Kick-off memo: small six-axis industrial arm

Our dealers fit out small machine shops and packing lines. They want a small six-axis arm that loads machines and moves parts, indoors and dry, two shifts a day. We expect to build 400 a year.

Ratings for the data sheet:
- Payload 5 kg, its centre of mass up to 100 mm ahead of the tool flange. Reach 940 mm to the flange. Repeatability ±0.05 mm.
- Travel, from the floor up: ±170°; 98° forward and 80° back; 175° in all at the elbow; ±180°; ±120°; ±360°.
- Top speeds in the same order: 237, 267, 370, 337, 600 and 588°/s.
- Mass 53 kg, for the light stands that dealers use. Protection IP40.

It must fit what is already there. The stand has four M12 threads on 290 x 230 mm and two 8 mm dowels on opposite corners of a 252 x 192 mm rectangle about the same centre. Tools follow ISO 9409-1-31.5-4-M5. The cabinet, a separate project, runs on single-phase 220 V and ends in a size 16B power plug and a 17-pole M23 encoder plug. Tools need 6 bar air in a 4 mm tube and an eight-pole signal line, both available on the forearm. No cable or hose may hang along the arm.

No axis may drop when power fails, and the arm must know its position after a night switched off. If control is lost, a solid stop must catch the first axis from full speed with full load.

Dealers must be able to change a motor or a worn drive part with hand tools and without cutting a lead. They also want their own name on both sides of the arm, changeable without repainting.

We are robot builders: we machine, paint and assemble. We cannot cut gears. Parts come through in batches of 30 to 40, and one fitter builds each arm from start to finish.

## Design

**What the stretched arm asks of its shoulder**

The worst static case is the arm straight out and level, with 5 kg held 100 mm beyond the flange. I make the upper arm 370 mm and the forearm 395 mm with a 20 mm offset. The flange face is 179 mm past the wrist axis, so the reach is 370 + 395.5 + 179, or just over 944 mm.

The payload alone puts 5 × 9.81 × 1.044 = 51 Nm on the shoulder (J2). My mass estimate for the links adds about 111 Nm, which makes 162 Nm. At the elbow (J3) the payload gives 33 Nm and the links about 35, so 68 Nm. At J4 and J5 the worst is 13.7 Nm from the payload and about 3 from the wrist.

Repeatability decides the reducers. At 944 mm, 0.05 mm is 11 seconds of arc. A planetary unit with 3 minutes of play would let the flange wander 0.8 mm. I buy housed strain-wave reducers with crossed-roller output bearings for all six axes, in sizes 32, 32, 25, 20, 17 and 14.

A 750 W servo gives 2.39 Nm at 3,000 rpm. Through 100:1, with 0.7 for losses, that is 167 Nm, which I rate at 165. A 400 W motor would give 89 Nm and could not hold the arm up. J3 gets 400 W through 80:1, rated 70 Nm. J4 and J5 get 150 W each, rated 21 and 20 Nm. J6 has 100 W and 5.4 Nm, enough for 5 kg held 110 mm off its axis. J2 and J3 are therefore nearly fully used at full stretch.

The rated speeds need 3,950, 4,450, 4,930, 5,620, 6,000 and 4,900 rpm. The motors' limits are 4,500, 4,500, 5,000 and, for the three small ones, 6,000. J5 runs exactly at its limit. These are speeds for a move, at less than rated torque.

**Where six motors can sit**

The J2 motor could stand in the turret, but the turret's ring is 76 mm high and the motor 144 mm long. I put it inside the arm's hub, in line with its reducer. Its weight then lies on the J2 axis and costs no holding torque. Its tail sticks out on the near side, under a domed cover.

The J3 motor could sit at the elbow. I lower it 182 mm towards the shoulder and drive by belt. At the elbow its 1.7 kg would add 3 Nm to J2, which is all the margin there is.

J4 must stay hollow for the leads, so its motor sits above it in a hump and drives by a 40:50 belt. The J5 motor lies across the forearm, 154.5 mm behind its axis, with a 30:36 belt. J1 also has a belt (1:1), because the harness rises through its centre. J6 is direct. Every belt is tensioned by sliding the motor together with its steel plate.

**Two forks that open and one that does not**

A shoulder held on one side would put J1's whole 430 Nm peak through one 90 mm roller race. With a second bearing on the other side the same moment becomes a pair of 3.0 kN forces, 144 mm apart. So J2, J3 and J5 each run between a reducer and an idle ball bearing.

At J2 the bearing's spigot reaches 17.5 mm past the fork's inner face, where the running gap is 1.5 mm. At J3 the elbow has to slide sideways over its reducer. Neither link can enter a closed fork, so each fork has a loose cheek on four M8 screws, placed by two sleeves. At J5 the wrist drops in first, and reducer and pivot enter from outside, so that fork is one piece.

J1 and J4 have no second bearing and take reducers with large races, good for 580 and 187 Nm of tilt. The peak torques of J2 (430) and J3 (175) stay below those, but braking a raised arm hard adds tilt at J1, and swinging J1 at the same time adds tilt at J4. Both must be worked out before release, then tested.

At each reducer's output the link is centred by a pilot, and one diamond pin sets its angle. The screws carry torque by friction. At J2 each of eight M8 on 64 mm must hold 430 / (8 × 0.032) = 1.7 kN. About 16 kN of clamp at 0.15 friction gives 2.4 kN.

**Castings and covers for 400 a year**

The links are hollow, with seats facing several ways. In welded steel, a wall as light as 6 mm of aluminium would be 2 mm thick, and it would warp around bearing seats. Steel dies for eight different hollow shapes make no sense in batches of 30 to 40. I choose A356 sand castings, aged to T6 and then milled. Walls are 8 mm in base and turret and mostly 5 to 7 mm elsewhere, with 1.1° of draft. Most bearing and reducer seats are cored undersize and bored.

The covers are 3 mm ABS mouldings. Feet at the screws set the squeeze of their foam gaskets; the elbow hood has a foam strip instead. Plates and panels are laser-cut. Pivots, adapters, nose and tool flange are turned. A small oval plate on each dome takes the dealer's name.

**Thirteen leads through the joints**

Thirteen leads pass J1 in a 30 mm plastic tube. Six go on through J4; six leads of up to 5 mm bundle to 15 mm, and the tube there has an 18 mm bore. That tube has only 0.5 mm of room in a shaft turning at 4,490 rpm, so a spigot in the reducer's output holds it straight.

At each joint from J1 to J5 the harness is gripped on both sides and free between. J1 twists 170° over 500 mm, or 340° per metre. J3 twists most, 87.5° over 240 mm, or 365° per metre. J2 bends one open bow of 260 mm under the near dome. The motors' leads end in plugs, and those of J6, the tool lead and the air line also part under the near forearm cover.

**A stop that bends**

A steel pin in the turret meets a block in the base one degree past J1's travel. At peak torque it sees 430 / 0.103 = 4.2 kN. At 34 mm from its root that makes 4,200 × 34 / 402 = 355 N/mm², just the yield of S355. In a full-speed overrun, estimated at 130 J, it is meant to fold and then be replaced, to spare the castings.

J2 and J3 have jacketed stop bolts two degrees past their travel. They are sized for peak torque (6.1 and 2.8 kN), not for a crash. J4, J5 and J6 have software limits only.

**Building and servicing it**

The J1 drive goes into the base, then the turret goes on. The upper arm is built aside with its J2 and J3 drives, slid onto the turret's far ear and shut in by the shoulder cheek. Elbow, forearm and wrist follow, then harness, panel and covers.

The J2 motor draws out under the near dome once its shaft screw is undone, through a plug hole under the far dome. The J3 motor needs the elbow cheek off, so the eight leads that pass through it must be unplugged and drawn back. The J1 motor and belt come out through the foot, so the arm must leave its stand; two M8 threads on the elbow take eyebolts. A new J1 belt also means freeing the harness from the panel. A new J4 belt means parting six lines in the forearm and drawing them back out of J4. A joint without its motor or belt has no brake and would fall on the fitter, so before any such job the payload comes off, and for J2 or J3 the upper arm and forearm must also hang in slings from a hoist. The service instructions, which go out with every arm, must make this the first step of each of these jobs.

**Against the brief**

- Payload and offset: to be tested. By estimate J2 holds 162 of 165 Nm and J3 68 of 70 at full stretch, too close to call from calculated masses. If the links weigh more, they must be thinned.
- Reach: met, 944 mm.
- Repeatability: to be tested.
- Travel: met. The elbow's 175° is split 58° down and 117° up from square, so the folded forearm clears the shoulder: it stays 118 mm from J2's axis, against the hub's 87.5.
- Speeds: met for short moves, not continuously at full stretch. J5 has no reserve.
- Mass: missed. I estimate 58 kg, 5 kg over; motors and reducers alone are 20.6 kg. Can the dealers' light stands carry 58 kg with the arm at full speed, or must I thin the castings, at some cost in stiffness and repeatability?
- IP40: to be tested. The seam under the turret is 0.8 mm, against a 1 mm wire. The wrist is not splash-proof (IP54), so wet machines are out.
- Stand, tool flange, supply and plugs: met, with M12 on 290 × 230 mm, dowels on 252 × 192 mm, four M5 on 31.5 mm, and 13.5 A peak on 16 A contacts.
- Air and signals on the forearm, nothing along the outside: met. Cable life is to be tested.
- Power failure: not shown. Every motor has a brake, but its catalogue must confirm 162 / 100 = 1.6 Nm at J2, 68 / 80 = 0.85 at J3 and 16.7 / 60 = 0.28 at J5. Position is kept by absolute encoders and a lithium cell: met, as a night takes 0.2 mA × 8 h = 1.6 mAh, about a thousandth of its charge.
- J1 stop: to be tested with a full-speed overrun. First its fold must be worked out with the drive still pushing, and the pin thickened if need be.
- Service with hand tools, no lead cut: met for motors, belts and reducers, with the long jobs named above; a reducer means taking its joint apart. So does an idle bearing, which a hand screw puller then draws out: met too. The N7 seat squeezes the largest outer ring, 150 mm across and about 5 × 16 mm in section, by 0.052 mm at most. That puts 206,000 × 0.052 / 150 × 80 = 5.7 kN round the ring, and at 0.15 friction 2π × 0.15 × 5.7 = 5.4 kN moves it. The seats must stay tight, because the inner rings already slide on their journals.
- Dealer's name: met, two screws a side.
- Two shifts a day: open. The life of reducers, bearings and belts must be calculated before release.
- One fitter per arm: to be tried on the first arm.

Thick, unmachined spots in the upper arm, elbow housing and wrist may hold small shrinkage voids. I will have the first castings cut open there.

The model that follows still has the full 58 kg. I hold back its release until the question about the stands is answered and the calculations named above are done.

design.py (build123d, millimetres) builds the pieces and their assembly, and ends with product, the parts list, where each made piece names the folder of its shop programs. Its other words: bodies: what moves as one, the first standing still; joins: how the copies of a body hold; joints: a tree, each at 0 in the pose drawn; couples: gears, screws, belts and cables; cables: drawn only; order: each copy with the way it comes from, and how far; show: about six seconds of the product at work; stands: false if it is held, hung or bolted down; mounted: what a wall, door or bench holds; yearly: how many are made in a year; spec: the ratings, loads, sizes and flows of such a product; drives: what moves each axis; tools: tool points with their payload. Part 1 of 5:

FILE: design.py
"""Six-axis industrial arm: 5 kg payload, 940 mm reach. The arm points to -x; its"near" side is -y."""

import functools
import itertools
import math
from typing import NamedTuple

from build123d import *


# ---- Axes and pose
SHOULDER_Z, UPPER_ARM, FOREARM_L, FOREARM_UP = 492, 370, 395, 20
LEAN, RISE, BEND = 28, 19, 11  # upper arm back from upright, forearm above level, wrist above the forearm
J1_SWING, J2_FORWARD, J2_BACK, J3_DOWN, J3_UP, J4_SWING, J5_SWING, J6_SWING = 170, 98, 80, 58, 117, 180, 120, 360

# ---- Castings and covers in general
DRAFT = math.tan(math.radians(1.1))  # upright cast and moulded walls lean by this
WALL, RIM, STOCK, LEAD_IN = 6, 11, 3, 0.5  # cast wall, rim under a cover, metal left on a cored seat, a seat's chamfer
CAST_BREAK = 0.8  # the pattern breaks a square edge by this where no chamfer mill reaches it
CLEARING = 2  # metal left on a cored wall that is milled clear of a moving part
GAP, SEAM = 1.5, 0.8  # between two links; between base and turret, where it keeps out a 1 mm wire
COVER_WALL, COVER_SEAT, GASKET_GAP, GASKET_T = 3, 4, 1, 1.5  # the foam is squeezed by a third
BOSS_WALL, BOSS_ROUND, NOTCH_R, NOTCH_ROUND = 2.4, 1.2, 4.2, 0.6  # the boss and the notch of a cover's screw
GATE_W, GATE_T = 8, 1.5  # a cover's edge gate
SHUT_OFF = math.tan(math.radians(4))  # where a mould's core shuts on its cavity, both lean by this
FOOT_R, SHIM_D = {3: 2.6, 4: 3.4}, 8  # the feet under a cover's screws, and the shims under the panel's
SHEET_T, PLATE_T, PLATE_1_T, SLOT = 2, 5, 6, 3  # sheet covers, motor plates, and their travel to tension a belt
ZERO_KEY = 4  # it enters a slot on each side of a joint when that axis stands at zero

# ---- Base
FOOT_FRONT, FOOT_REAR, FOOT_HALF, FOOT_T, FOOT_CORNER, PAD, PAD_H = -138, 198, 138, 24, 12, 52, 5
FOOT_BOLTS = [(x, y) for x in (-115, 175) for y in (-115, 115)]  # M12
FOOT_DOWELS, FOOT_DOWEL_D = [(-96, 96), (156, -96)], 8  # they find the stand again after a change of robot
COLUMN_R, COLUMN_TOP_R, FLARE_Z, BASE_WALL = 122, 128, 170, 8
BOX_REAR, BOX_HALF, BOX_H, BOX_BLEND, BOX_SILL, BOX_PROUD = 191, 74, 233, 70, 32, 4.5
DECK_Z, DECK_T, STOP_R = 233, 15, 103  # the seat of J1, and its stop
STOP_BLOCK_IN, STOP_BLOCK_HALF, STOP_BLOCK_TOP, STOP_FLOOR = 79, 22, 258, 238  # the block that the J1 stop pin meets
PANEL_Z, PANEL, WINDOW = 130, (144, 194), (116, 168)
FITTING_Y, FITTING_Z, EARTH_Z, FITTING_L = -46, (157, 121), 83, 32
SOCKET_Y, ENCODER_SOCKET_Y, SOCKET_Z = -4, 42, 157
SOCKET, SOCKET_T, SOCKET_HOLES, SOCKET_CUT = (43, 113, 27), 5, (32, 103), (35, 82)  # a size 16B bulkhead housing
ENCODER_SOCKET, ENCODER_SOCKET_T, ENCODER_SOCKET_HOLES, ENCODER_SOCKET_CUT = 28, 3, 22, 20  # M23, with a square flange
BOARD, BOARD_AT, BOARD_HOLES, BOARD_LIFT, BOARD_T = (84, 62), (11, 81), (76, 54), 12, 1.6

# ---- Turret
RING_R, RING_LOW, RING_HIGH, RING_ROUND, SLOT_FLOOR = 130, 286, 362, 6, 349
BASE_H = RING_LOW - SEAM
EAR_R, EAR_OUT, EAR_FLARE = 86, 97, 45
EAR_BOSS_R, EAR_BOSS_Y, WELL_R, TURRET_PLATE_D = 62, 110, 42, 107
DOME_APEX, DOME_R, DOME_TURN, OVAL_Z, OVAL, OVAL_OUT, OVAL_PITCH = 132, 137, 516, 426, (28, 14), 137, 34
DUCT_Z, DUCT_D, BUSH_D, BUSH_L, BUSH_SUNK = 324, 36, 42, 10, 10  # the loom's way out of the turret, and the bush that grips it
LOOP_HALF, LOOP_R = 58, RING_R - WALL  # the J2 loop hangs through this opening, from the near dome down into the ring
DOME_SEAL, DOME_LIFT = 3, 1.4  # the square foam strip round that opening, and the dome's lift over the ledge

# ---- Upper arm, from J2 along the link
HUB_R, HUB_HALF, CHEEK_R, CHEEK_OUT, CHEEK_WEB = 87.5, 70, 83, 104, 9
TAPER_LOW, TAPER_HIGH, TAPER_STEP = 93, 180, 4
STEP_LAP, STEP_RAMP = 3, 30  # inside, the hub's wall laps so far past the step, then runs into the slope at this angle
ELBOW_COVER_H, ELBOW_COVER_BEND = 20, 218
FAR_WEB, PULLEY_ROOM_R = 8, 25.5  # the floor under the J3 belt, and the room in the blister round its motor's pulley
EAR_IN, BARREL_HALF = HUB_HALF + GAP, HUB_HALF - GAP

# ---- Elbow housing, from J3 along the forearm
BARREL_R = 79
BOX_SIDE = 55
ELBOW_FRONT = -139
ELBOW_REAR = 34
ELBOW_SILL = 72.5
HUMP_H = 135
HOOD_REAR = 85
HOOD_R = 44
PAD_ENDS, PAD_HALF, PAD_TOP = (-86, -54), 36, 142
EDGE_R = 12
LUG, LUG_R, LUG_OUT, LUG_WASHER = (-98, 40), 18, 66, (8.4, 16, 1.6)
CUP_R, CUP_FRONT, CUP_TOP, CUP_RELIEF, CUP_HOLE = 72.5, -58, 60, 15, 11  # the room round the J3 reducer
HOOD_BOSS_WALL = 2  # thin, so that no sink shows where the bosses join the hood's corners
HOOD_GAP, HOOD_SEAL_T = 2, 3  # between hood and barrel, and the foam strip that fills it

# ---- Forearm and wrist, from J5
POD_R, POD_L, POD_OUT, FORK_HALF, FORK_DEPTH, POD_COVER_H = 58, 154.5, 83, 42, 119, 14
POD_FLOOR, HATCH_D = 58, 48  # the seat of J5 and its motor plate; the way for a driver to J4
FOREARM_REAR, OUTLET_X, OUTLET_Y, OUTLET_L = FOREARM_L + ELBOW_FRONT - 1, 192, 14, 26
WRIST_R, WRIST_HALF, WRIST_FRONT, COLLAR_END = 54, FORK_HALF - 2, -118, -90
FLANK_R = 44  # both flanks are faced this far round J5
NOSE_L, NOSE_TIP_R, NOSE_GAP = 55, 42, 0.3  # the nose seats on the J6 reducer alone, and its rim stands off the wrist
TOOL_D, TOOL_RECESS, TOOL_PCD, TOOL_PIN, TOOL_T, TOOL_DISC = 40, 20, 31.5, 5, 14, 5  # ISO 9409-1-31.5-4-M5, with 6 mm of free rim

# ---- Outlines: circles (a, b, radius) in turn, joined by tangents; a negative radius is hollow
EAR = [
    (150, RING_LOW - 20, 0), (150, 326, 0), (123, 378, -EAR_FLARE), (0, SHOULDER_Z, EAR_R), (-123, 378, -EAR_FLARE),
    (-150, 326, 0), (-150, RING_LOW - 20, 0)]
DOME = [(73, RING_HIGH + DOME_LIFT + 4, 4), (0, SHOULDER_Z, EAR_R), (-73, RING_HIGH + DOME_LIFT + 4, 4)]
CHEEK_TOP = [(0, UPPER_ARM, CHEEK_R), (-16, 307, 60), (-135, 165, -119)]
ARM_OUTLINE = [(0, 0, HUB_R), *CHEEK_TOP, (-59, 127, -45)]
ELBOW_COVER = [(79.5, TAPER_HIGH + 4, 5.5), *CHEEK_TOP, (-11.5, TAPER_HIGH + 4, 5.5)]
CHEEK_POCKET = [(64, 195, 8), *[(a, b, r - RIM - 2) for a, b, r in CHEEK_TOP], (2.5, 195, 8)]
CROTCH = [(-37, 150, 15), (12, 180, -30), (26, 190, -36), (125, 278, 15), (125, 480, 15), (-130, 480, 15), (-130, 150, 15)]
HUMP = [
    (-170, FOREARM_UP - POD_R, 0), (70, FOREARM_UP - POD_R, 0), (70, HUMP_H, 0), (-88, HUMP_H - 18, 18),
    (-141, FOREARM_UP + POD_R + 18, -18), (-170, FOREARM_UP + POD_R, 0)]
POD = [(0, 0, POD_R), (POD_L, 0, POD_R)]
WRIST_OUTLINE = [(0, 0, WRIST_R), (-100, 39, 12), (-100, -39, 12)]
HATCH = [(110, -40, 16), (110, 40, 16), (0, 0, 96)]  # in the foot

# ---- Cover screws: (a, b, the angle at which the notch opens)
DOME_SCREWS = [(79, 486, 0), (-79, 486, 180), (72, 378, 0), (-72, 378, 180), (0, 571, 90)]
ELBOW_COVER_SCREWS = [(75, 375, 0), (76, 287, 0), (77, 198, 0), (0, 445, 90), (-75, 375, 180), (-65, 289, 200), (-12, 197, 195)]
POD_SCREWS = [(x, side * (POD_R - 5), side * 90) for x in (0, POD_L / 2, POD_L) for side in (1, -1)]
HOOD_SCREWS = [(46, 123, 45), (-46, 123, 135), (47, 93, 0), (-47, 93, 180)]

# ---- Gates, on a cover's lower edge
ELBOW_COVER_GATE, POD_GATE = ((ELBOW_COVER[0][0] + ELBOW_COVER[-1][0]) / 2, TAPER_HIGH + 0.5), (0.75 * POD_L, -POD_R)


# ======== Bought drives, to catalogue sizes


class Motor(NamedTuple):
    """AC servo with brake and absolute encoder. Its face is on z = 0, the shaft points to +z and the plugs to +x."""
    watts: int
    frame: int
    length: int
    flange_t: int
    spigot: int
    pcd: int
    bolts: int
    m: int
    shaft: int
    shaft_l: int
    top_rpm: int
    grams: int


class Gear(NamedTuple):
    """Housed strain-wave reducer. The input side of its flange is on z = 0 and its output points to +z.
    The input is a shaft that reaches so far out, or with no reach a bore for the motor's shaft. race: the circle of its rollers."""
    size: int
    flange: int
    flange_t: int
    pcd: int
    bolts: int
    m: int
    pilot: int
    spigot: int
    barrel: int
    out_d: int
    length: int
    out_pcd: int
    out_m: int
    dowel: int
    ratio: int
    shaft: int
    reach: int
    hollow: int
    race: int
    grams: int


class Belt(NamedTuple):
    """An HTD belt. teeth: of the reducer's pulley, which has flanges, and of the motor's, which has none, so that the belt slides on."""
    pitch: int
    teeth: tuple
    length: int
    width: int
    set_screw: int

    @property
    def centres(self):
        span, step = (self.length - self.pitch * sum(self.teeth) / 2) / 2, self.tip_r(0) - self.tip_r(1)
        return span - step ** 2 / (2 * span)

    def tip_r(self, k):
        return self.pitch * self.teeth[k] / math.tau - {3: 0.38, 5: 0.57}[self.pitch]

    def wide(self, k):
        return self.width + (4, 2)[k]


MOTOR_750 = Motor(750, 80, 144, 8, 70, 90, 4, 6, 19, 35, 4500, 3100)
MOTOR_400 = Motor(400, 60, 127, 7, 50, 70, 4, 5, 14, 30, 5000, 1700)
MOTOR_150 = Motor(150, 40, 122, 5, 30, 46, 2, 4, 8, 25, 6000, 730)
MOTOR_100 = Motor(100, 40, 109, 5, 30, 46, 2, 4, 8, 25, 6000, 560)
# J1 and J4 have no second bearing, and so take the light units with a large race: these bear 580 and 187 N m of tilt
GEAR_1 = Gear(32, 147, 12, 136, 12, 6, 122, 5, 49, 90, 57, 64, 8, 6, 100, 45, 48, 36, 111, 3600)
GEAR_2 = Gear(32, 138, 12, 125, 12, 6, 113, 5, 49, 90, 57, 64, 8, 6, 100, MOTOR_750.shaft, 0, 0, 90, 3200)
GEAR_3 = Gear(25, 107, 10, 96, 10, 5, 86, 5, 42, 66, 48, 46, 6, 5, 80, 14, 25, 0, 66, 1600)
GEAR_4 = Gear(20, 95, 8, 87, 8, 4, 79, 4, 29, 60, 34, 38, 4, 3, 80, 30, 29, 21, 70, 1100)
GEAR_5 = Gear(17, 79, 8, 71, 8, 4, 63, 4, 29, 48, 34, 36, 4, 3, 50, 8, 20, 0, 48, 680)
GEAR_6 = Gear(14, 73, 7, 65, 8, 4, 56, 3, 20, 54, 29, 46, 3, 3, 50, MOTOR_100.shaft, 0, 0, 42, 500)
BELT_1 = Belt(5, (40, 40), 340, 15, 4)
BELT_3 = Belt(5, (24, 24), 495, 12, 4)
BELT_4 = Belt(3, (50, 40), 288, 9, 3)
BELT_5 = Belt(3, (36, 30), 408, 9, 3)
DOWELS = {6: (4, 8), 5: (4, 8), 3: (2.5, 5)}  # diamond pins by their head, which is as long as wide: the shank's diameter and length
DOWEL_ROOM = 0.3  # from the head to the floor of its hole in the reducer, which shuts the pin in
DIAMOND, DOWEL_ANGLE = 0.85, 22.5  # the head's thickness, as a share of the diameter; the pin's place between two output screws
BACK_PCD, BACK_M = 96, 5  # tapped holes in the input side of a size 32
KEYS = {8: (3, 1.2), 14: (5, 2), 19: (6, 2.5), 30: (4, 1.2), 45: (8, 2)}  # by shaft: width, and height above it
BEARING_2, BEARING_3, BEARING_5 = (120, 150, 16), (60, 78, 10), (50, 65, 7)  # 61824, 61812, 61810
SEAL_2, SEAL_6 = (30, 42, 6), (14, 22, 4)  # they run on the hubs of the wave generators, with their lips to the grease
O_RINGS = {"J2": 80, "J6": 53, "Nose": 71, "J2 output": 25, "Tool flange": 13.5}  # bores; each is squeezed by a fifth
GROOVE_W, GROOVE_DEEP, CORD = 2, 1.2, 1.5
PLUG_RING = (12.2, 16, 1.5)  # DIN 7603, under the J2 screw plug
TUBE_1, TUBE_4 = (30, 34, 44, 3, 125), (18, 20, 26, 2, 69)  # bore, outside, collar, collar's thickness, length
TUBE_4_SPIGOT_L, TUBE_4_RELIEF_W = 12, 1  # a spigot holds the J4 tube straight in the H7 bore of its reducer's output
PIVOT_3, PIVOT_5 = (48, 66, 92, 5, 80), (40, GEAR_5.pilot, GEAR_5.flange, 4, GEAR_5.pcd)  # bore, pilot, flange, its thickness, bolt circle
STANDOFF_L = 50
ADAPTER_2_T = 11
ADAPTER_6_T = 18
ADAPTER_6_D = 96
ADAPTER_6_RIM = 6
ADAPTER_6_HUB = 74
ADAPTER_6_PILOT = 72
ADAPTER_6_SEAT = 3
BUFFERS = {12: (20, 13), 10: (17, 12)}  # stop bolts by their thread: diameter and height of the jacketed head
STOP_PIN_D, STOP_PIN_SHANK, STOP_PIN_SEAT, STOP_PIN_OUT, STOP_SLEEVE = 16, 25, 42, 45, (20, 24)  # the J1 stop pin, and its sleeve
SLEEVE = (8.4, 10, 8, 3)  # bore, outside, length, of which in the cheek
CLIP, ARM_CLIP, FOREARM_CLIP, SMALL_CLIP = (29, 18.5), (24, 13), (18.5, 13), (13, 8)  # saddle clips, inside
LINER = 1.7  # their rubber, which grips the leads
TIE_W, TIE_T, TIE_MOUNT_H, TIE_MOUNT_L = 3.6, 1, 5, 12  # cable ties; the saddle of a tie mount, and how far it lies from its screw
TROUGH_R, TROUGH_T, TROUGH_HALF, TROUGH_ENDS = 53.6, 1.4, 30, (68, 106)  # the trough that carries the loom through J2
GUIDE_W, GUIDE_T, GUIDE_BACK, GUIDE_FOOT, GUIDE_RIB = 32, 4, 56, (41, 56), (8, 66)  # its spine, foot (from, to) and rib (wide, to)
GUIDE_TIES, TIE_SLOT, GUIDE_NOTCH = (54, 63), (5, 1.8), (10, 53)
GUIDE_LOOM_H, ELBOW_LOOM = 14.6, (9.6, 22.2)  # inside the ties
LEAD_D, LAY_PITCH, MOTOR_TIE_Z = 5, 5.3, -42  # a lead, from lead to lead in the loom, and the tie round the J6 motor
WRIST_PLUG, ROUND_PLUG, AIR_UNION = (34, 14, 8), (40, 10), (30, 9)  # in-line plugs: length and section
PLUGS_X, PLUGS_Y, PLUGS_Z = 132, -86, {"tool": -4, "air": 8, "P6": 22, "E6": 36}  # they lie side by side under the near forearm cover
ENCODER_PLUGS = [(a, b) for b in (8, -3) for a in (-26, 0, 26)]  # on the board
TRUNK_PLUG = (0, 22)
CELL_AT = (0, -19)
CELL_RIVETS = (46.5, 12, 2.64)
FIT, FLOAT = 0.03, 0.02  # the play of a pilot; that of an idle bearing's inner ring (g6), which floats along its journal
PRESS = {150: 0.04, 78: 0.02, 65: 0.02}  # the interference of its outer ring (N7), against a shoulder
END_PLAY, ABUTMENT = 0.3, {120: 2.5, 60: 1.5, 50: 1.5}  # a shoulder on the journal, so high by its bore, shuts the bearing in
PIVOT_3_PLAY = 0.5  # the bearing centres the J3 pivot on the reducer's axis before its screws clamp it
DOWEL_PRESS, STOP_PIN_PRESS, SEAL_PRESS = 0.02, 0.03, 0.2



def seat(origin, z, x):
    return Location(Plane(origin, x_dir=x, z_dir=z))


X, Y, Z = Vector(1, 0, 0), Vector(0, 1, 0), Vector(0, 0, 1)
FLIP = Rot(180, 0, 0)
BASE = Location()
ARM = Pos(0, 0, SHOULDER_Z) * Rot(0, LEAN, 0)
ELBOW = ARM * Pos(0, 0, UPPER_ARM) * Rot(0, RISE - LEAN, 0)
FOREARM = ELBOW * Pos(-FOREARM_L, 0, FOREARM_UP)
WRIST = FOREARM * Rot(0, BEND, 0)
NOSE = WRIST * seat((WRIST_FRONT, 0, 0), -X, Z)

J2_SEAT, J4_SEAT, MOTOR_3_X, MOTOR_3_Y, MOTOR_4_X = 41, -109, 43, 64, -69
MOTOR_3_Z = UPPER_ARM - math.sqrt(BELT_3.centres ** 2 - MOTOR_3_X ** 2)
J1 = Pos(0, 0, DECK_Z)
J2 = ARM * seat((0, J2_SEAT, 0), Y, X)
J3 = ARM * seat((0, HUB_HALF, UPPER_ARM), -Y, X)
J4 = ELBOW * seat((J4_SEAT, 0, FOREARM_UP), -X, -Y)
J5 = FOREARM * seat((0, POD_FLOOR + GEAR_5.flange_t, 0), -Y, X)
J6 = NOSE * Pos(0, 0, ADAPTER_6_T)
OUT_1, OUT_4 = J1 * Pos(0, 0, GEAR_1.length), J4 * Pos(0, 0, GEAR_4.length)
OUT_2 = Pos(0, 0, SHOULDER_Z) * seat((0, J2_SEAT + GEAR_2.length, 0), Y, X)
OUT_3 = ELBOW * seat((0, HUB_HALF - GEAR_3.length, 0), -Y, X)
OUT_5 = WRIST * seat((0, POD_FLOOR + GEAR_5.flange_t - GEAR_5.length, 0), -Y, X)
OUT_6 = J6 * Pos(0, 0, GEAR_6.length)
ADAPTER_2 = J2 * Pos(0, 0, -GEAR_2.spigot - ADAPTER_2_T)
MOTOR_1 = J1 * Pos(BELT_1.centres, 0, -GEAR_1.spigot - STANDOFF_L - PLATE_1_T)
MOTOR_2 = ADAPTER_2
MOTOR_3 = ARM * seat((MOTOR_3_X, MOTOR_3_Y, MOTOR_3_Z), Y, -Z)
MOTOR_4 = ELBOW * seat((MOTOR_4_X, 0, FOREARM_UP + BELT_4.centres), -X, -Y)
MOTOR_5 = FOREARM * seat((POD_L, POD_FLOOR, 0), Y, X)
MOTOR_6 = NOSE * Pos(0, 0, ADAPTER_6_SEAT)
IDLE_2 = ARM * seat((0, -HUB_HALF, 0), Y, X)
IDLE_3 = ELBOW * seat((0, -BARREL_HALF, 0), Y, X)
IDLE_5 = WRIST * seat((0, -WRIST_HALF, 0), Y, X)
CHEEK_SEAT = HUB_HALF + CHEEK_WEB - 1
PIVOT_3_AT = ARM * seat((0, -CHEEK_SEAT, UPPER_ARM), Y, X)
PIVOT_5_AT = FOREARM * seat((0, -POD_FLOOR, 0), Y, X)
PANEL_AT = seat((BOX_REAR + GASKET_GAP, 0, PANEL_Z), X, Y)
BOARD_PLACE = PANEL_AT * Pos(BOARD_AT[0], BOARD_AT[1] - PANEL_Z, SHEET_T - BOARD_LIFT) * Rot(0, 180, 0)
BOTTOM_AT, TURRET_PLATE_AT = Pos(0, 0, PAD_H - SHEET_T), Pos(0, 0, SLOT_FLOOR - 2)
SIDES = (Location(), Rot(0, 0, 180))
DOME_AT = [side * seat((0, -EAR_OUT - GASKET_GAP, 0), -Y, X) for side in SIDES]
OVAL_AT = [at * Pos(0, OVAL_Z, OVAL_OUT - EAR_OUT - GASKET_GAP) for at in DOME_AT]
NEAR_COVER_AT, FAR_COVER_AT = (ARM * side * seat((0, -CHEEK_OUT - GASKET_GAP, 0), -Y, X) for side in SIDES)
POD_COVER_AT = [FOREARM * seat((0, way * (POD_OUT + GASKET_GAP), 0), Y * way, X) for way in (-1, 1)]
HOOD_AT = ELBOW * seat((ELBOW_REAR, 0, 0), X, Y)
OUTLET_AT = [FOREARM * Pos(OUTLET_X, way * OUTLET_Y, POD_R) for way in (-1, 1)]
INLET_AT = [PANEL_AT * Pos(FITTING_Y, z - PANEL_Z, SHEET_T) for z in FITTING_Z]
SOCKET_AT, ENCODER_SOCKET_AT = (PANEL_AT * Pos(y, SOCKET_Z - PANEL_Z, SHEET_T) for y in (SOCKET_Y, ENCODER_SOCKET_Y))
EARTH_AT = PANEL_AT * Pos(FITTING_Y, EARTH_Z - PANEL_Z, 0)
CLIP_1 = (24, -64)  # under the J1 motor plate: it keeps the twist of J1 from the plugs
POD_CLIP_X, POD_CLIP_Y, POD_CLIP_Z = 108, -FORK_HALF - WALL - 1, 23  # the loom from J4 is held below, the leads to J5 above
CLIP_AT = [
    FOREARM * seat((POD_CLIP_X, POD_CLIP_Y, -POD_CLIP_Z), -Y, Z), ARM * seat((22, -HUB_HALF - CHEEK_WEB, 268), -Y, X),
    FOREARM * seat((POD_CLIP_X, POD_CLIP_Y, POD_CLIP_Z), -Y, Z), seat((*CLIP_1, MOTOR_1.position.Z), -Z, Y)]
CLIPS, CLIP_NAMES = [FOREARM_CLIP, ARM_CLIP, SMALL_CLIP, CLIP], ["Forearm clip", "Arm clip", "Wrist lead clip", "Harness clip"]
DUCT_AT = seat((0, -EAR_IN, DUCT_Z), -Y, X)
GUIDE_AT = ADAPTER_2 * FLIP
CUP_BACK = HUB_HALF - GEAR_3.length - 12.5
TIE_MOUNT_AT = ELBOW * seat((-29, CUP_BACK, 12), -Y, X) * Rot(0, 0, 60)
PLUG_AT = {lead: FOREARM * seat((PLUGS_X, PLUGS_Y, z), -Y, X) for lead, z in PLUGS_Z.items()}


def pulley_places(belt, gear, gear_at, motor_at):
    """A belt's two pulleys: at the end of the reducer's shaft, and in line with that on the motor's."""
    on_gear = gear_at * Pos(0, 0, -gear.reach)
    middle = (motor_at.inverse() * on_gear * Pos(0, 0, belt.wide(0) / 2)).position.Z
    return on_gear, motor_at * Pos(0, 0, middle - belt.wide(1) / 2)


PULLEYS_1, PULLEYS_3 = pulley_places(BELT_1, GEAR_1, J1, MOTOR_1), pulley_places(BELT_3, GEAR_3, J3, MOTOR_3)
PULLEYS_4, PULLEYS_5 = pulley_places(BELT_4, GEAR_4, J4, MOTOR_4), pulley_places(BELT_5, GEAR_5, J5, MOTOR_5)


# ======== Shapes from outlines


def tangents(circles):
    """For each circle: where the outline meets and leaves it, its heading as it arrives, and how far it turns there."""
    headings = [
        math.atan2(q[1] - p[1], q[0] - p[0]) - math.asin((q[2] - p[2]) / math.dist(p[:2], q[:2]))
        for p, q in zip(circles, [*circles[1:], circles[0]])]
    out = []
    for (a, b, r), before, after in zip(circles, [headings[-1], *headings], headings):
        turn = (after - before + math.pi) % math.tau - math.pi if r == 0 else (after - before) % math.tau if r > 0 else -(
            (before - after) % math.tau)
        out.append(([(a + r * math.sin(h), b - r * math.cos(h)) for h in (before, before + turn / 2, after)], before, turn))
    return out


def inset(circles, by, least=2):
    """The outline moved inward. Sharp corners stay sharp, and round ones keep the least radius."""
    out = []
    for (a, b, r), (_, heading, turn) in zip(circles, tangents(circles)):
        new = 0 if r == 0 else max(r - by, min(least, r)) if r > 0 else r - by
        shift = (new - r + by) / math.cos(turn / 2) if new != r - by else 0
        out.append((a - shift * math.sin(heading + turn / 2), b + shift * math.cos(heading + turn / 2), new))
    return out


def outline(circles):
    if len(circles) == 1:
        return Wire.make_circle(circles[0][2], Plane((*circles[0][:2], 0)))
    arcs = [points for points, _, _ in tangents(circles)]
    edges = []
    for circle, arc, following in zip(circles, arcs, [*arcs[1:], arcs[0]]):
        edges += [Edge.make_three_point_arc(*arc)] if circle[2] else []
        edges.append(Edge.make_line(arc[2], following[0]))
    return Wire(edges)


def rect(a0, a1, b0, b1, r=0):
    return [(a1 - r, b0 + r, r), (a1 - r, b1 - r, r), (a0 + r, b1 - r, r), (a0 + r, b0 + r, r)]


def prism(circles, axis, *levels, edge=0, parting=None, least=2):
    """A solid along X (outline in y, z), Y (x, z) or Z (x, y) through levels, each a place or (place, inset).
    parting: it is drafted from there. edge: the radius round its two ends."""
    levels = [level if isinstance(level, tuple) else (level, 0) for level in levels]
    if parting is not None:
        levels = sorted(levels + [(parting, levels[0][1])] * (levels[0][0] < parting < levels[-1][0]))
        levels = [(at, by + abs(at - parting) * DRAFT) for at, by in levels]
    plane, sign = (Plane.YZ, 1) if axis == X else (Plane.XZ, -1) if axis == Y else (Plane.XY, 1)
    wires = [
        plane.offset(sign * at)
        * outline(inset(circles, by, least) if len(circles) > 1 else [(*circles[0][:2], circles[0][2] - by)])
        for at, by in levels]
    straight = len(levels) == 2 and levels[0][1] == levels[1][1]
    solid = Solid.extrude(
        Face(wires[0]), axis * (levels[1][0] - levels[0][0])) if straight else Solid.make_loft(wires, ruled=True)
    ends = solid.faces().filter_by(Axis((0, 0, 0), axis))
    return solid.fillet(edge, [e for face in ends for e in face.edges()]) if edge else solid


def disc(a, b, r):
    return [(a, b, r)]


def block(x0, x1, y0, y1, z0, z1):
    return Solid.make_box(abs(x1 - x0), abs(y1 - y0), abs(z1 - z0), Plane((min(x0, x1), min(y0, y1), min(z0, z1))))


def turned(*points):
    """A solid of revolution about Z from its section (radius, z)."""
    return Solid.revolve(Face(Wire.make_polygon([(r, 0, z) for r, z in points])), 360, Axis.Z)


def tube(inside, outside, z0, z1):
    return turned((inside / 2, z0), (outside / 2, z0), (outside / 2, z1), (inside / 2, z1))


def edges_of(faces):
    return [edge for face in faces for edge in face.edges()]


# ======== Holes and screws. One table places a row of screws, their clearance holes and their threads.

# Socket screws are class 12.9. Those that bear on metal go in with thread locker, and on aluminium at the torque of class 8.8.
# Those that bear on ABS go in dry, at 0.3 N m (M3) and 0.6 N m (M4), since thread locker cracks it
PITCH, FITTING_PITCH, GEAR_PLUG_PITCH = {3: 0.5, 4: 0.7, 5: 0.8, 6: 1, 8: 1.25, 10: 1.5, 12: 1.75}, 1, 1.5
CLEARANCE = {2.9: 3.2, 3: 3.4, 4: 4.5, 5: 5.5, 6: 6.6, 8: 9}
HEAD = {2.9: 5.5, 3: 5.5, 4: 7, 5: 8.5, 6: 10, 8: 13}


def ring(pcd, count, start=0):
    return [(pcd / 2 * math.cos(a), pcd / 2 * math.sin(a)) for a in (math.radians(start + 360 * k / count) for k in range(count))]


def grid(across, along):
    return [(a * across / 2, b * along / 2) for a, b in ((1, 1), (-1, 1), (-1, -1), (1, -1))]


class Holes(NamedTuple):
    """Equal holes that open on the plane z = 0 of place, and go down from it.
    how: drill, tap, ream, mill (a round pocket), bore (a fit, with a lead-in), spot (a flat-bottomed drill),
    slot (from one point to the other), track (the same, anticlockwise round the origin) or groove (for an O-ring, d outside).
    cored: the size as cast. fine: the pitch of a fine thread. cutter: that of a track, which rounds its corners."""
    name: str
    place: Location
    points: list
    d: float
    depth: float
    how: str = "drill"
    through: bool = False
    cored: float = 0
    fine: float = 0
    cutter: float = 0

    @property
    def pitch(self):
        return self.fine or PITCH[self.d]

    def within(self, frame):
        return self._replace(place=frame.inverse() * self.place)

    @property
    def mouths(self):
        return [(self.place * Pos(*point)).position for point in self.points]

    @property
    def out(self):
        return self.place.z_axis.direction

    @property
    def drilled(self):
        """How deep the drill goes ahead of a tap or reamer in a blind hole."""
        return self.depth + (
            0 if self.through else 2 * self.pitch + 0.5 if self.how == "tap" else 1.5 if self.how == "ream" else 0)

    @property
    def arc(self):
        """The radius of a track, and the angles at which it starts and ends."""
        start, end = (math.degrees(math.atan2(b, a)) for a, b in self.points)
        return math.hypot(*self.points[0]), start, start + (end - start) % 360

    def solids(self):
        r, wall, point = self.d / 2, [], 0
        if self.how == "track":
            (radius, start, end), play = self.arc, r - self.cutter / 2
            inner, outer = ([ring(2 * (radius + by), 1, a)[0] for a in (start, (start + end) / 2, end)] for by in (-play, play))
            path = Wire([
                Edge.make_three_point_arc(*outer), Edge.make_line(outer[2], inner[2]), Edge.make_three_point_arc(*inner[::-1]),
                Edge.make_line(inner[0], outer[0])])
            return [Solid.extrude(Face(path.offset_2d(self.cutter / 2)), -Z * self.depth).moved(self.place)]
        if self.how == "groove":
            return [tube(self.d - 2 * GROOVE_W, self.d, -self.depth, 0).moved(self.place)]
        if self.how == "slot":
            return [prism([(*end, r) for end in self.points], Z, -self.depth, 0).moved(self.place)]
        if self.how in ("tap", "ream") and not self.through:
            pilot = r - (self.pitch / 2 if self.how == "tap" else 0.1)
            wall, point = [(pilot, -self.depth), (pilot, -self.drilled)], pilot * math.tan(math.radians(20))
        mouth = [(r + LEAD_IN, 0), (r, -LEAD_IN)] if self.how == "bore" else [(r, 0)]
        tool = turned((0, 0), *mouth, (r, -self.depth), *wall, (0, -self.drilled - point))
        return [tool.moved(self.place * Pos(*point)) for point in self.points]

    def threads(self):
        return [
            {"male": False, "d": self.d, "pitch": self.pitch, "from": list(p), "to": list(p - self.out * self.depth)}
            for p in self.mouths]


class Screws(NamedTuple):
    """Screws whose heads bear on the plane z = 0 of place. They pass through grip before their thread holds."""
    name: str
    place: Location
    points: list
    m: float
    length: float
    grip: float
    standard: str = "ISO4762"

    def clear(self, start=0, depth=None):
        return Holes(
            self.name, self.place * Pos(0, 0, -start), self.points, CLEARANCE[self.m], depth or self.grip - start, through=True)

    def sunk(self, depth, d=None, how="mill"):
        return Holes(self.name, self.place * Pos(0, 0, depth), self.points, d or math.ceil(HEAD[self.m] + 0.5), depth, how)

    def tapped(self, through=0):
        depth = through or math.ceil(self.length - self.grip + 1.5 * PITCH[self.m])
        return Holes(self.name, self.place * Pos(0, 0, -self.grip), self.points, self.m, depth, "tap", bool(through))

    def copies(self):
        return [self.place * Pos(*point) * make_screw(self.standard, self.m, self.length) for point in self.points]


CENTRE = [(0, 0)]


def recess(name, place, z, d, depth, how="mill", cored=0, through=False, at=CENTRE):
    return Holes(name, place * Pos(0, 0, z), at, d, depth, how, through, cored)


def near(frame, y):
    """The plane y of a link, seen from the near side: its points are (x, z)."""
    return frame * seat((0, y, 0), -Y, X)


def within(frame, *tables):
    return [table.within(frame) for table in tables]


def cut(tables):
    """Takes the holes out of the part that is being built."""
    for table in tables:
        add(table.solids(), mode=Mode.SUBTRACT)


def case_screws(joint, place, gear, length):
    return Screws(
        f"{joint} case screw", place * Pos(0, 0, gear.flange_t), ring(gear.pcd, gear.bolts, 180 / gear.bolts), gear.m, length,
        gear.flange_t)


def output_screws(joint, place, gear, length, grip):
    return Screws(f"{joint} output screw", place * Pos(0, 0, grip), ring(gear.out_pcd, 8), gear.out_m, length, grip)


def motor_screws(joint, place, motor, length):
    return Screws(
        f"{joint} motor screw", place * Pos(0, 0, -motor.flange_t) * Rot(0, 180, 90), ring(motor.pcd, motor.bolts, 45), motor.m,
        length, motor.flange_t)


def cover_screws(name, place, notches, m, length, gasket=GASKET_GAP):
    return Screws(name, place * Pos(0, 0, COVER_SEAT), [notch[:2] for notch in notches], m, length, COVER_SEAT + gasket)


def dowel_point(gear):
    return ring(gear.out_pcd, 1, DOWEL_ANGLE)


def dowel_hole(place, gear, depth):
    """The dowel is pressed into the link up to its head, so that no pressing force goes through a reducer's bearing."""
    shank, _ = DOWELS[gear.dowel]
    return Holes("dowel", place * FLIP, [(a, -b) for a, b in dowel_point(gear)], shank - DOWEL_PRESS, depth, "ream", True)


CASE_1 = case_screws("J1", J1, GEAR_1, 25)
CASE_2 = case_screws("J2", J2, GEAR_2, 25)
CASE_3 = case_screws("J3", J3, GEAR_3, 18)
CASE_4 = case_screws("J4", J4, GEAR_4, 18)
CASE_5 = case_screws("J5", J5, GEAR_5, 18)._replace(place=J5 * FLIP)
CASE_6 = Screws("Nose screw", J6 * Pos(0, 0, 32), ring(GEAR_6.pcd, GEAR_6.bolts, 180 / GEAR_6.bolts), GEAR_6.m, 40, 32)
OUTPUT_1 = output_screws("J1", OUT_1, GEAR_1, 25, 12)
OUTPUT_2 = output_screws("J2", OUT_2, GEAR_2, 25, 12)
OUTPUT_3 = output_screws("J3", OUT_3, GEAR_3, 20, 10)
OUTPUT_4 = output_screws("J4", OUT_4, GEAR_4, 16, 9)
OUTPUT_5 = output_screws("J5", OUT_5, GEAR_5, 14, 7)
OUTPUT_6 = output_screws("J6", OUT_6, GEAR_6, 10, TOOL_DISC)
FLANGE_1 = motor_screws("J1", MOTOR_1, MOTOR_750, 14)
FLANGE_2 = motor_screws("J2", MOTOR_2, MOTOR_750, 18)
FLANGE_3 = motor_screws("J3", MOTOR_3, MOTOR_400, 12)
FLANGE_4 = motor_screws("J4", MOTOR_4, MOTOR_150, 10)
FLANGE_5 = motor_screws("J5", MOTOR_5, MOTOR_150, 10)
FLANGE_6 = motor_screws("J6", MOTOR_6, MOTOR_100, 10)
STANDOFF_POINTS = ring(BACK_PCD, 8)[2:4] + ring(BACK_PCD, 8)[5:7]
PLATE_1 = Screws("J1 plate screw", MOTOR_1 * Pos(-BELT_1.centres, 0, 0) * FLIP, STANDOFF_POINTS, BACK_M, 12, PLATE_1_T)
EARS_3, BOSS_3_T, WIDE_WASHER = [(21, 149), (63, 151), (3, 168)], 7, (4.3, 12, 2)  # J3's belt is tensioned from the far side
PLATE_3 = Screws(
    "J3 plate screw", ARM * seat((0, MOTOR_3_Y + PLATE_T + BOSS_3_T + WIDE_WASHER[2], 0), Y, X), [(x, -z) for x, z in EARS_3], 4,
    14, BOSS_3_T + WIDE_WASHER[2])
WASHER_3 = PLATE_3.place * Pos(0, 0, -WIDE_WASHER[2])
PLATE_4 = Screws("J4 plate screw", MOTOR_4 * FLIP, [(32, 0), (-32, 0)], 4, 14, PLATE_T)
PLATE_5 = Screws("J5 plate screw", MOTOR_5 * Pos(0, 0, PLATE_T), grid(20, 70), 4, 14, PLATE_T)
ADAPTER_2_SCREWS = Screws("J2 adapter screw", ADAPTER_2 * FLIP, ring(BACK_PCD, 4), BACK_M, 20, ADAPTER_2_T)
ADAPTER_6_SCREWS = Screws("J6 adapter screw", NOSE * Pos(0, 0, ADAPTER_6_RIM), ring(85, 4, 45), 4, 14, ADAPTER_6_RIM)
END_2 = Screws("J2 shaft screw", MOTOR_2 * Pos(0, 0, MOTOR_750.shaft_l + 4), CENTRE, 6, 16, 4)
END_6 = Screws("J6 shaft screw", MOTOR_6 * Pos(0, 0, MOTOR_100.shaft_l + 2), CENTRE, 3, 8, 2)
PIVOT_3_SCREWS = Screws("J3 pivot screw", PIVOT_3_AT * FLIP * Pos(0, 0, PIVOT_3[3]), ring(PIVOT_3[4], 6), 5, 12, PIVOT_3[3])
PIVOT_5_SCREWS = Screws("J5 pivot screw", PIVOT_5_AT * FLIP * Pos(0, 0, PIVOT_5[3]), ring(PIVOT_5[4], 4, 45), 4, 12, PIVOT_5[3])
RING_OUTER = Screws("Ring outer screw", near(BASE, -79), [(96, 324), (-96, 324)], 8, 25, 79 - EAR_IN)
RING_INNER = Screws("Ring inner screw", near(BASE, -90), [(71, 339), (-71, 339)], 8, 35, 90 - EAR_IN)
CHEEK_LOW = Screws("Cheek low screw", near(ARM, -CHEEK_SEAT), [(1, 137), (72, 135)], 8, 25, CHEEK_SEAT - HUB_HALF)
CHEEK_HIGH = CHEEK_LOW._replace(name="Cheek high screw", points=[(1, 202), (62, 229)])
DOME_FIX = [cover_screws(f"{side} dome screw", at, DOME_SCREWS, 4, 12) for side, at in zip(("Near", "Far"), DOME_AT)]
NEAR_COVER_FIX = cover_screws("Near elbow cover screw", NEAR_COVER_AT, ELBOW_COVER_SCREWS, 4, 12)
FAR_COVER_FIX = cover_screws("Far elbow cover screw", FAR_COVER_AT, [(-a, b) for a, b, _ in ELBOW_COVER_SCREWS], 4, 12)
POD_FIX = [cover_screws(f"{side} forearm cover screw", at, POD_SCREWS, 3, 10) for side, at in zip(("Near", "Far"), POD_COVER_AT)]
HOOD_FIX = cover_screws("Hood screw", HOOD_AT, HOOD_SCREWS, 4, 12, 0)
LUG_FIX = [  # they close the threads to which the user fixes a hose or a valve
    Screws(
        f"{side} lug screw", ELBOW * seat((LUG[0], way * (LUG_OUT + LUG_WASHER[2]), LUG[1]), Y * way, X), CENTRE, 8, 10,
        LUG_WASHER[2], "ISO7380")
    for side, way in (("Near", -1), ("Far", 1))]
OVAL_FIX = [
    Screws(f"{side} oval screw", at * Pos(0, 0, SHEET_T), ring(OVAL_PITCH, 2), 2.9, 9.5, SHEET_T, "TAPPING")
    for side, at in zip(("Near", "Far"), OVAL_AT)]
PANEL_FIX = Screws(
    "Panel screw", PANEL_AT * Pos(0, 0, SHEET_T), [(a, b) for a in (-66, 66) for b in (-88, 0, 88)], 4, 10, SHEET_T + GASKET_GAP,
    "ISO7380")
BOTTOM_FIX = Screws(
    "Bottom screw", BOTTOM_AT * FLIP, [(-104, 0), (-27, 100), (-27, -100), (75, 82), (75, -82), (134, 0)], 4, 10, SHEET_T,
    "ISO7380")
TURRET_PLATE_FIX = Screws("Turret plate screw", TURRET_PLATE_AT * Pos(0, 0, SHEET_T), ring(96, 4, 45), 4, 10, SHEET_T, "ISO7380")
SOCKET_FIX = Screws("Socket screw", SOCKET_AT * Pos(0, 0, SOCKET_T), grid(*SOCKET_HOLES), 4, 12, SHEET_T + SOCKET_T)
ENCODER_SOCKET_FIX = Screws(
    "Encoder socket screw", ENCODER_SOCKET_AT * Pos(0, 0, ENCODER_SOCKET_T), grid(ENCODER_SOCKET_HOLES, ENCODER_SOCKET_HOLES), 3,
    10, SHEET_T + ENCODER_SOCKET_T)
BOARD_FIX = Screws("Board screw", BOARD_PLACE * Pos(0, 0, BOARD_T), grid(*BOARD_HOLES), 3, 8, BOARD_T)
CLIP_FIX = [
    Screws(f"{link} clip screw", at * Pos(0, 0, 1), ring(wide + 12, 2), 4, 6, 1)
    for link, at, (wide, _) in zip(("Forearm", "Arm", "Wrist lead", "Base"), CLIP_AT, CLIPS)]
GUIDE_FIX = Screws("Loom guide screw", GUIDE_AT * Pos(0, 0, GUIDE_T), [(11, -46.5), (-11, -46.5)], 4, 12, GUIDE_T)
TIE_MOUNT_FIX = Screws("Tie mount screw", TIE_MOUNT_AT * Pos(0, 0, 2), CENTRE, 4, 8, 2)
EARTH_STUD = Screws("Earth stud", EARTH_AT * FLIP, CENTRE, 5, 25, SHEET_T)
EARTH_BASE = Screws("Base earth screw", Pos(0, 0, FOOT_T + 1), [(160, -45)], 4, 10, 1)
EARTH_TURRET = Screws("Turret earth screw", near(BASE, -EAR_IN - 6.5), [(-42, 388)], 4, 6, 1)

# J2 and J3 are limited by the controller and their brakes. Their jacketed bolts meet milled lugs two degrees beyond the range,
# and bear the drive's peak torque (6.1 and 2.8 kN) or a link let down on its brake release, not a crash at full speed
OVERRUN_1, OVERRUN, TRACK_PLAY = 1, 2, 1  # each stop runs in a milled track, with this much room at its sides
STOP_2_R, STOP_2_LUG, STOP_2_SET = 71, 20, 15  # J2's lug stands 20 degrees ahead of the arm, and cradles each bolt
STOP_2_ROOM = STOP_2_R + BUFFERS[12][0] / 2 + TRACK_PLAY - CLEARING  # as cored
STOP_3_R, STOP_3_ANGLE = 63, -76  # J3's bolt stands between the spans of its belt
STOP_PIN_AT = Pos(-STOP_R, 0, RING_LOW + STOP_PIN_SEAT)  # its upper end
STOP_2 = Screws(
    "J2 buffer", near(Pos(0, 0, SHOULDER_Z), EAR_IN + 2),
    [
        ring(2 * STOP_2_R, 1, 90 + STOP_2_LUG - lean)[0]
        for lean in (J2_BACK + OVERRUN + STOP_2_SET, -J2_FORWARD - OVERRUN - STOP_2_SET)],
    12, 18, 0)

STOP_3 = Screws("J3 buffer", J3, ring(2 * STOP_3_R, 1, STOP_3_ANGLE), 10, 16, 0)
STOP_3_BOSS, STOP_3_IN = 18, GEAR_3.flange / 2 + GAP  # its boss, and the inner edge of its lugs
CUP_AT = ELBOW * seat((0, BARREL_HALF, 0), Y, X)

# With this plug out, a key reaches the J2 shaft screw, and the motor draws out under the near dome
GEAR_PLUG_AT = Pos(0, 0, SHOULDER_Z) * seat((0, EAR_BOSS_Y, 0), Y, X)
GEAR_PLUG_HOLE = Holes("screw plug", GEAR_PLUG_AT, CENTRE, 12, OUTPUT_2.grip, "tap", True, fine=GEAR_PLUG_PITCH)


def sleeve_seats(screws, cheek):
    """Locating sleeves round two screws of a loose cheek: bored seats in the cheek, or in the link that carries it."""
    face, depth = screws.place * Pos(0, 0, -screws.grip), SLEEVE[3] + 0.5 if cheek else SLEEVE[2] - SLEEVE[3]
    return Holes(
        "locating sleeve", face * Rot(0, 180, 0) if cheek else face, [(-a if cheek else a, b) for a, b in screws.points],
        SLEEVE[1], depth, "bore")


def clip_seats(screws, web):
    how = "slot" if len(screws.points) > 1 else "mill"
    return [Holes("clip seat", screws.place * Pos(0, 0, 2.5), screws.points, 16, 3.5, how), screws.tapped(web)]


def output_seat(place, gear, depth, cored=0):
    """The recess that centres a link on a reducer's output."""
    return recess("output pilot", place * FLIP, depth, gear.out_d, depth, "bore", cored)


def tube_seat(place, tube_sizes, wall, cored=0):
    bore, _, collar, collar_t, _ = tube_sizes
    return [
        recess("tube collar", place * FLIP, 0, collar, collar_t, cored=cored),
        recess("cable way", place * FLIP, -collar_t, bore + 2, wall - collar_t, cored=cored, through=True)]


def zero_slot(frame, axis_at, up, outward, radius, depth=5):
    """A slot for the key that zeroes an axis, 5 mm into the rim of a joint's face"""
    return Holes("zero slot", frame * seat(axis_at, up, outward), [(radius + 5, 0), (radius - 3, 0)], ZERO_KEY, depth, "slot")


def stop_track(place, radius, start, end, buffer_d, depth, cutter):
    """The milled way of a stop, whose middle runs from one angle to the other. Its ends are the faces that the stop meets."""
    past = math.degrees((buffer_d - cutter) / 2 / radius)
    ends = [ring(2 * radius, 1, angle)[0] for angle in (start - past, end + past)]
    return Holes("stop track", place, ends, buffer_d + 2 * TRACK_PLAY, depth, "track", cutter=cutter)


def bearing_seat(place, bearing, shoulder):
    outside, wide = bearing[1:]
    return recess("bearing seat", place * FLIP, 0, outside - PRESS[outside], wide, "bore", shoulder)


BASE_HOLES = [
    recess("reducer seat", J1, STOCK, GEAR_1.flange + 4, STOCK, cored=GEAR_1.pilot - 2 * STOCK),
    recess("reducer pilot", J1, 0, GEAR_1.pilot, DECK_T, "bore", GEAR_1.pilot - 2 * STOCK, True),
    CASE_1.tapped(DECK_T), EARTH_BASE.tapped(FOOT_T - PAD_H), PANEL_FIX.tapped(), BOTTOM_FIX.tapped(),
    recess("foot bolt seat", BASE, FOOT_T + 2, 25, 3, "spot", at=FOOT_BOLTS),
    Holes("foot bolt", FLIP, FOOT_BOLTS, 14, FOOT_T, through=True),
    Holes("foot dowel", FLIP, [(x, -y) for x, y in FOOT_DOWELS], FOOT_DOWEL_D, 12, "ream"),
    zero_slot(BASE, (0, 0, BASE_H), Z, Y, COLUMN_TOP_R),
    *[
        stop_track(
            Pos(0, 0, STOP_BLOCK_TOP + CLEARING), STOP_R, *sorted((way * (180 - J1_SWING - OVERRUN_1), way * 45)), STOP_SLEEVE[0],
            STOP_BLOCK_TOP + CLEARING - STOP_FLOOR, 20)
        for way in (1, -1)]]
TURRET_HOLES = [
    output_seat(OUT_1, GEAR_1, DECK_Z + GEAR_1.length - RING_LOW, TUBE_1[0] - 4),
    *tube_seat(OUT_1, TUBE_1, OUTPUT_1.grip + STOCK, TUBE_1[0] - 4),
    OUTPUT_1.sunk(STOCK, 14, "spot"), OUTPUT_1.clear(), dowel_hole(OUT_1, GEAR_1, OUTPUT_1.grip + STOCK),
    recess("plate seat", TURRET_PLATE_AT, 4, TURRET_PLATE_D + 1, 4, cored=2 * WELL_R), TURRET_PLATE_FIX.tapped(),
    recess("stop pin seat", STOP_PIN_AT * FLIP, STOP_PIN_SEAT, STOP_PIN_SHANK, STOP_PIN_SEAT, "bore", STOP_PIN_SHANK - 2 * STOCK),
    recess("bush seat", DUCT_AT, 0, BUSH_D, BUSH_SUNK + BUSH_L, "bore", DUCT_D),
    output_seat(OUT_2, GEAR_2, 6), OUTPUT_2.clear(), dowel_hole(OUT_2, GEAR_2, OUTPUT_2.grip),
    recess("O-ring groove", OUT_2 * FLIP, 0, O_RINGS["J2 output"] + 2 * CORD, GROOVE_DEEP, "groove"),
    STOP_2.sunk(3, BUFFERS[STOP_2.m][0] + 1), STOP_2.tapped(EAR_OUT - EAR_IN - 2), DOME_FIX[1].tapped(), GEAR_PLUG_HOLE,
    sleeve_seats(RING_OUTER, False), RING_OUTER.tapped(), RING_INNER.tapped(), zero_slot(BASE, (0, 0, RING_LOW), -Z, Y, RING_R)]
# the loose cheek carries the J2 idle bearing on a spigot, whose bore is milled smooth for the harness
SPIGOT_BORE, SPIGOT_END, SPIGOT_SHOULDER = 112, BEARING_2[2] - HUB_HALF, -HUB_HALF - END_PLAY
SPIGOT_CORE = SPIGOT_BORE - 2 * STOCK
SHOULDER_CHEEK_HOLES = [
    recess(
        "harness way", near(Pos(0, 0, SHOULDER_Z), -EAR_IN - 8), 0, SPIGOT_BORE, EAR_IN + 8 + SPIGOT_END, "mill", SPIGOT_CORE, True),
    RING_OUTER.sunk(20), RING_INNER.sunk(26), RING_OUTER.clear(), RING_INNER.clear(), sleeve_seats(RING_OUTER, True),
    DOME_FIX[0].tapped(), *clip_seats(EARTH_TURRET, 5.5),
    zero_slot(BASE, (0, -EAR_IN, SHOULDER_Z), Y, X, EAR_R)]
UPPER_ARM_HOLES = within(
    ARM, recess("reducer seat", J2, STOCK, GEAR_2.flange + 2, STOCK, cored=GEAR_2.pilot - 2 * STOCK),
    recess("reducer pilot", J2, 0, GEAR_2.pilot, 16, "bore", GEAR_2.pilot - 2 * STOCK, True), CASE_2.tapped(16),
    bearing_seat(IDLE_2, BEARING_2, BEARING_2[1] - 8),
    stop_track(
        ARM * seat((0, HUB_HALF, 0), Y, X), STOP_2_R, STOP_2_SET - STOP_2_LUG - 90, 270 - STOP_2_LUG - STOP_2_SET,
        BUFFERS[STOP_2.m][0], BUFFERS[STOP_2.m][1] - GAP, 20),
    recess("reducer pilot", J3, 0, GEAR_3.pilot, FAR_WEB, "bore", GEAR_3.pilot - 2 * STOCK, True), CASE_3.tapped(FAR_WEB),
    STOP_3.tapped(STOP_3_BOSS), zero_slot(ARM, (0, -HUB_HALF, 0), -Y, X, EAR_R),
    Holes("motor plate seat", near(ARM, MOTOR_3_Y + PLATE_T - STOCK), EARS_3, 15, STOCK, "spot"),
    recess("washer seat", WASHER_3, 27, WIDE_WASHER[1] + SLOT + 1, 27, at=PLATE_3.points),
    Holes("room to slide", WASHER_3, PLATE_3.points, PLATE_3.m + SLOT, BOSS_3_T, through=True),
    sleeve_seats(CHEEK_LOW, False), CHEEK_LOW.tapped(), CHEEK_HIGH.tapped(), FAR_COVER_FIX.tapped())
ELBOW_CHEEK_HOLES = within(
    ARM, recess("pivot seat", PIVOT_3_AT * FLIP, STOCK, PIVOT_3[2] + 2, STOCK, cored=PIVOT_3[1] - 2 * STOCK),
    recess("pivot pilot", PIVOT_3_AT * FLIP, 0, PIVOT_3[1], CHEEK_WEB - 1, "bore", PIVOT_3[1] - 2 * STOCK, True),
    PIVOT_3_SCREWS.tapped(CHEEK_WEB - 1),
    CHEEK_LOW.sunk(16), CHEEK_HIGH.sunk(3), CHEEK_LOW.clear(), CHEEK_HIGH.clear(), sleeve_seats(CHEEK_LOW, True),
    NEAR_COVER_FIX.tapped(), *clip_seats(CLIP_FIX[1], CHEEK_WEB), zero_slot(ARM, (0, -HUB_HALF, UPPER_ARM), Y, X, BARREL_R))
# two M8 eyebolts in the elbow's pad lift the robot: with J2 20 degrees back and J3 45 down they are over its weight
EYEBOLT_HOLES = recess("eyebolt", ELBOW, PAD_TOP, 8, 14, "tap", at=[(sum(PAD_ENDS) / 2, y) for y in (-26, 26)])
ELBOW_HOLES = within(
    ELBOW, output_seat(OUT_3, GEAR_3, 4, 2 * CUP_RELIEF), OUTPUT_3.sunk(STOCK, 11, "spot"), OUTPUT_3.clear(),
    dowel_hole(OUT_3, GEAR_3, OUTPUT_3.grip + STOCK),
    bearing_seat(IDLE_3, BEARING_3, BEARING_3[1] - 6),
    recess("room for the reducer's flange", CUP_AT, 0, 2 * STOP_3_IN, 15, cored=2 * (STOP_3_IN - CLEARING)),
    stop_track(
        CUP_AT, STOP_3_R, -STOP_3_ANGLE - J3_UP - OVERRUN, -STOP_3_ANGLE + J3_DOWN + OVERRUN, *BUFFERS[STOP_3.m], 16),
    recess("reducer seat", J4, STOCK + 4, GEAR_4.flange + 1, STOCK + 4, cored=GEAR_4.pilot - 2 * STOCK),
    recess("reducer pilot", J4, 0, GEAR_4.pilot, 12, "bore", GEAR_4.pilot - 2 * STOCK, True), CASE_4.tapped(12),
    Holes("motor plate seat", PLATE_4.place * Pos(0, 0, STOCK - PLATE_T), PLATE_4.points, 18, STOCK, "spot"), PLATE_4.tapped(),
    HOOD_FIX.tapped(), TIE_MOUNT_FIX.tapped(), EYEBOLT_HOLES,
    zero_slot(ELBOW, (0, -BARREL_HALF, 0), -Y, X, BARREL_R - 1), zero_slot(ELBOW, (ELBOW_FRONT, 0, FOREARM_UP), -X, Z, POD_R),
    *[screw.tapped() for screw in LUG_FIX])
FOREARM_HOLES = within(
    FOREARM, output_seat(OUT_4, GEAR_4, J4_SEAT - GEAR_4.length + FOREARM_L - FOREARM_REAR + 6),
    *tube_seat(OUT_4, TUBE_4, OUTPUT_4.grip + STOCK),
    recess(
        "driver way and screw seat", OUTPUT_4.place, FOREARM_REAR - FORK_DEPTH - 8, HATCH_D, FOREARM_REAR - FORK_DEPTH - 8,
        "spot"),
    OUTPUT_4.clear(), dowel_hole(OUT_4, GEAR_4, OUTPUT_4.grip),
    *[
        table for face in (J5 * FLIP * Pos(0, 0, -GEAR_5.flange_t), PIVOT_5_AT * FLIP)
        for table in (
            recess("flange seat", face, STOCK, GEAR_5.flange + 3, STOCK, cored=GEAR_5.pilot - 2 * STOCK),
            recess("pilot", face, 0, GEAR_5.pilot, POD_FLOOR - FORK_HALF, "bore", GEAR_5.pilot - 2 * STOCK, True))],
    CASE_5.tapped(POD_FLOOR - FORK_HALF), PIVOT_5_SCREWS.tapped(POD_FLOOR - FORK_HALF),
    recess("motor plate seat", MOTOR_5, STOCK, 92, STOCK, cored=44), PLATE_5.tapped(12),
    *clip_seats(CLIP_FIX[0], WALL + 1), *clip_seats(CLIP_FIX[2], WALL + 1), POD_FIX[0].tapped(), POD_FIX[1].tapped(),
    Holes("outlet", FOREARM * Pos(OUTLET_X, 0, POD_R), ring(2 * OUTLET_Y, 2, 90), 12, WALL + 1, "tap", True, fine=FITTING_PITCH),
    zero_slot(FOREARM, (FOREARM_REAR, 0, 0), X, Z, POD_R), zero_slot(FOREARM, (-POD_R, FORK_HALF, 0), -X, -Y, -3, 3))
# both seats of J5 are cut from the faced drive flank: the 65 mm between them hold within 0.05, against 0.3 of end play
WRIST_HOLES = within(
    WRIST, recess("reducer room", OUT_5 * FLIP, 9, GEAR_5.pilot + 2, 5), output_seat(OUT_5, GEAR_5, 4),
    recess("screw seat", OUTPUT_5.place, STOCK, GEAR_5.out_pcd + 9, STOCK), OUTPUT_5.clear(),
    dowel_hole(OUT_5, GEAR_5, OUTPUT_5.grip),
    bearing_seat(IDLE_5, BEARING_5, BEARING_5[1] - 6),
    recess("adapter pilot", NOSE, 0, ADAPTER_6_PILOT, 4, "bore", ADAPTER_6_PILOT - 2 * STOCK), ADAPTER_6_SCREWS.tapped(),
    zero_slot(WRIST, (0, WRIST_HALF, 0), Y, -X, POD_R + 2, 2.5))
NOSE_HOLES = within(
    NOSE, CASE_6.sunk(5, 7.5, "spot"), CASE_6.clear(depth=CASE_6.grip - GEAR_6.flange_t),
    zero_slot(NOSE, (0, 0, NOSE_L), Z, X, NOSE_TIP_R - 4, 3))  # J6 is at zero with the flange's pin hole in line with this slot
ADAPTER_2_HOLES = within(ADAPTER_2, ADAPTER_2_SCREWS.clear(), FLANGE_2.tapped(ADAPTER_2_T), GUIDE_FIX.tapped(ADAPTER_2_T))
ADAPTER_6_HOLES = within(NOSE, ADAPTER_6_SCREWS.clear(), FLANGE_6.tapped(), CASE_6.tapped())
PIVOT_3_HOLES, PIVOT_5_HOLES = within(PIVOT_3_AT, PIVOT_3_SCREWS.clear()), within(PIVOT_5_AT, PIVOT_5_SCREWS.clear())
TOOL_FLANGE_HOLES = [
    *within(OUT_6, OUTPUT_6.clear(), dowel_hole(OUT_6, GEAR_6, TOOL_DISC)),
    recess("tool screw", BASE, TOOL_T, 5, TOOL_T, "tap", through=True, at=ring(TOOL_PCD, 4, 45)),
    recess("tool pin", BASE, TOOL_T, TOOL_PIN, TOOL_T, "ream", through=True, at=ring(TOOL_PCD, 1))]


# ======== Castings. Each is its skin, less its cored room, less its machined holes.
# stock is what the pattern adds to the faces that are milled.


def box_plan(rear=BOX_REAR + 20, r=0):
    """The rear box from above, with the sweep that runs into the column."""
    along = math.sqrt((COLUMN_R - 1 + BOX_BLEND) ** 2 - (BOX_HALF + BOX_BLEND) ** 2)
    return [
        (rear - r, r - BOX_HALF, r), (rear - r, BOX_HALF - r, r), (along, BOX_HALF + BOX_BLEND, -BOX_BLEND), (60, 80, 19.5),
        (60, -80, 19.5), (along, -BOX_HALF - BOX_BLEND, -BOX_BLEND)]
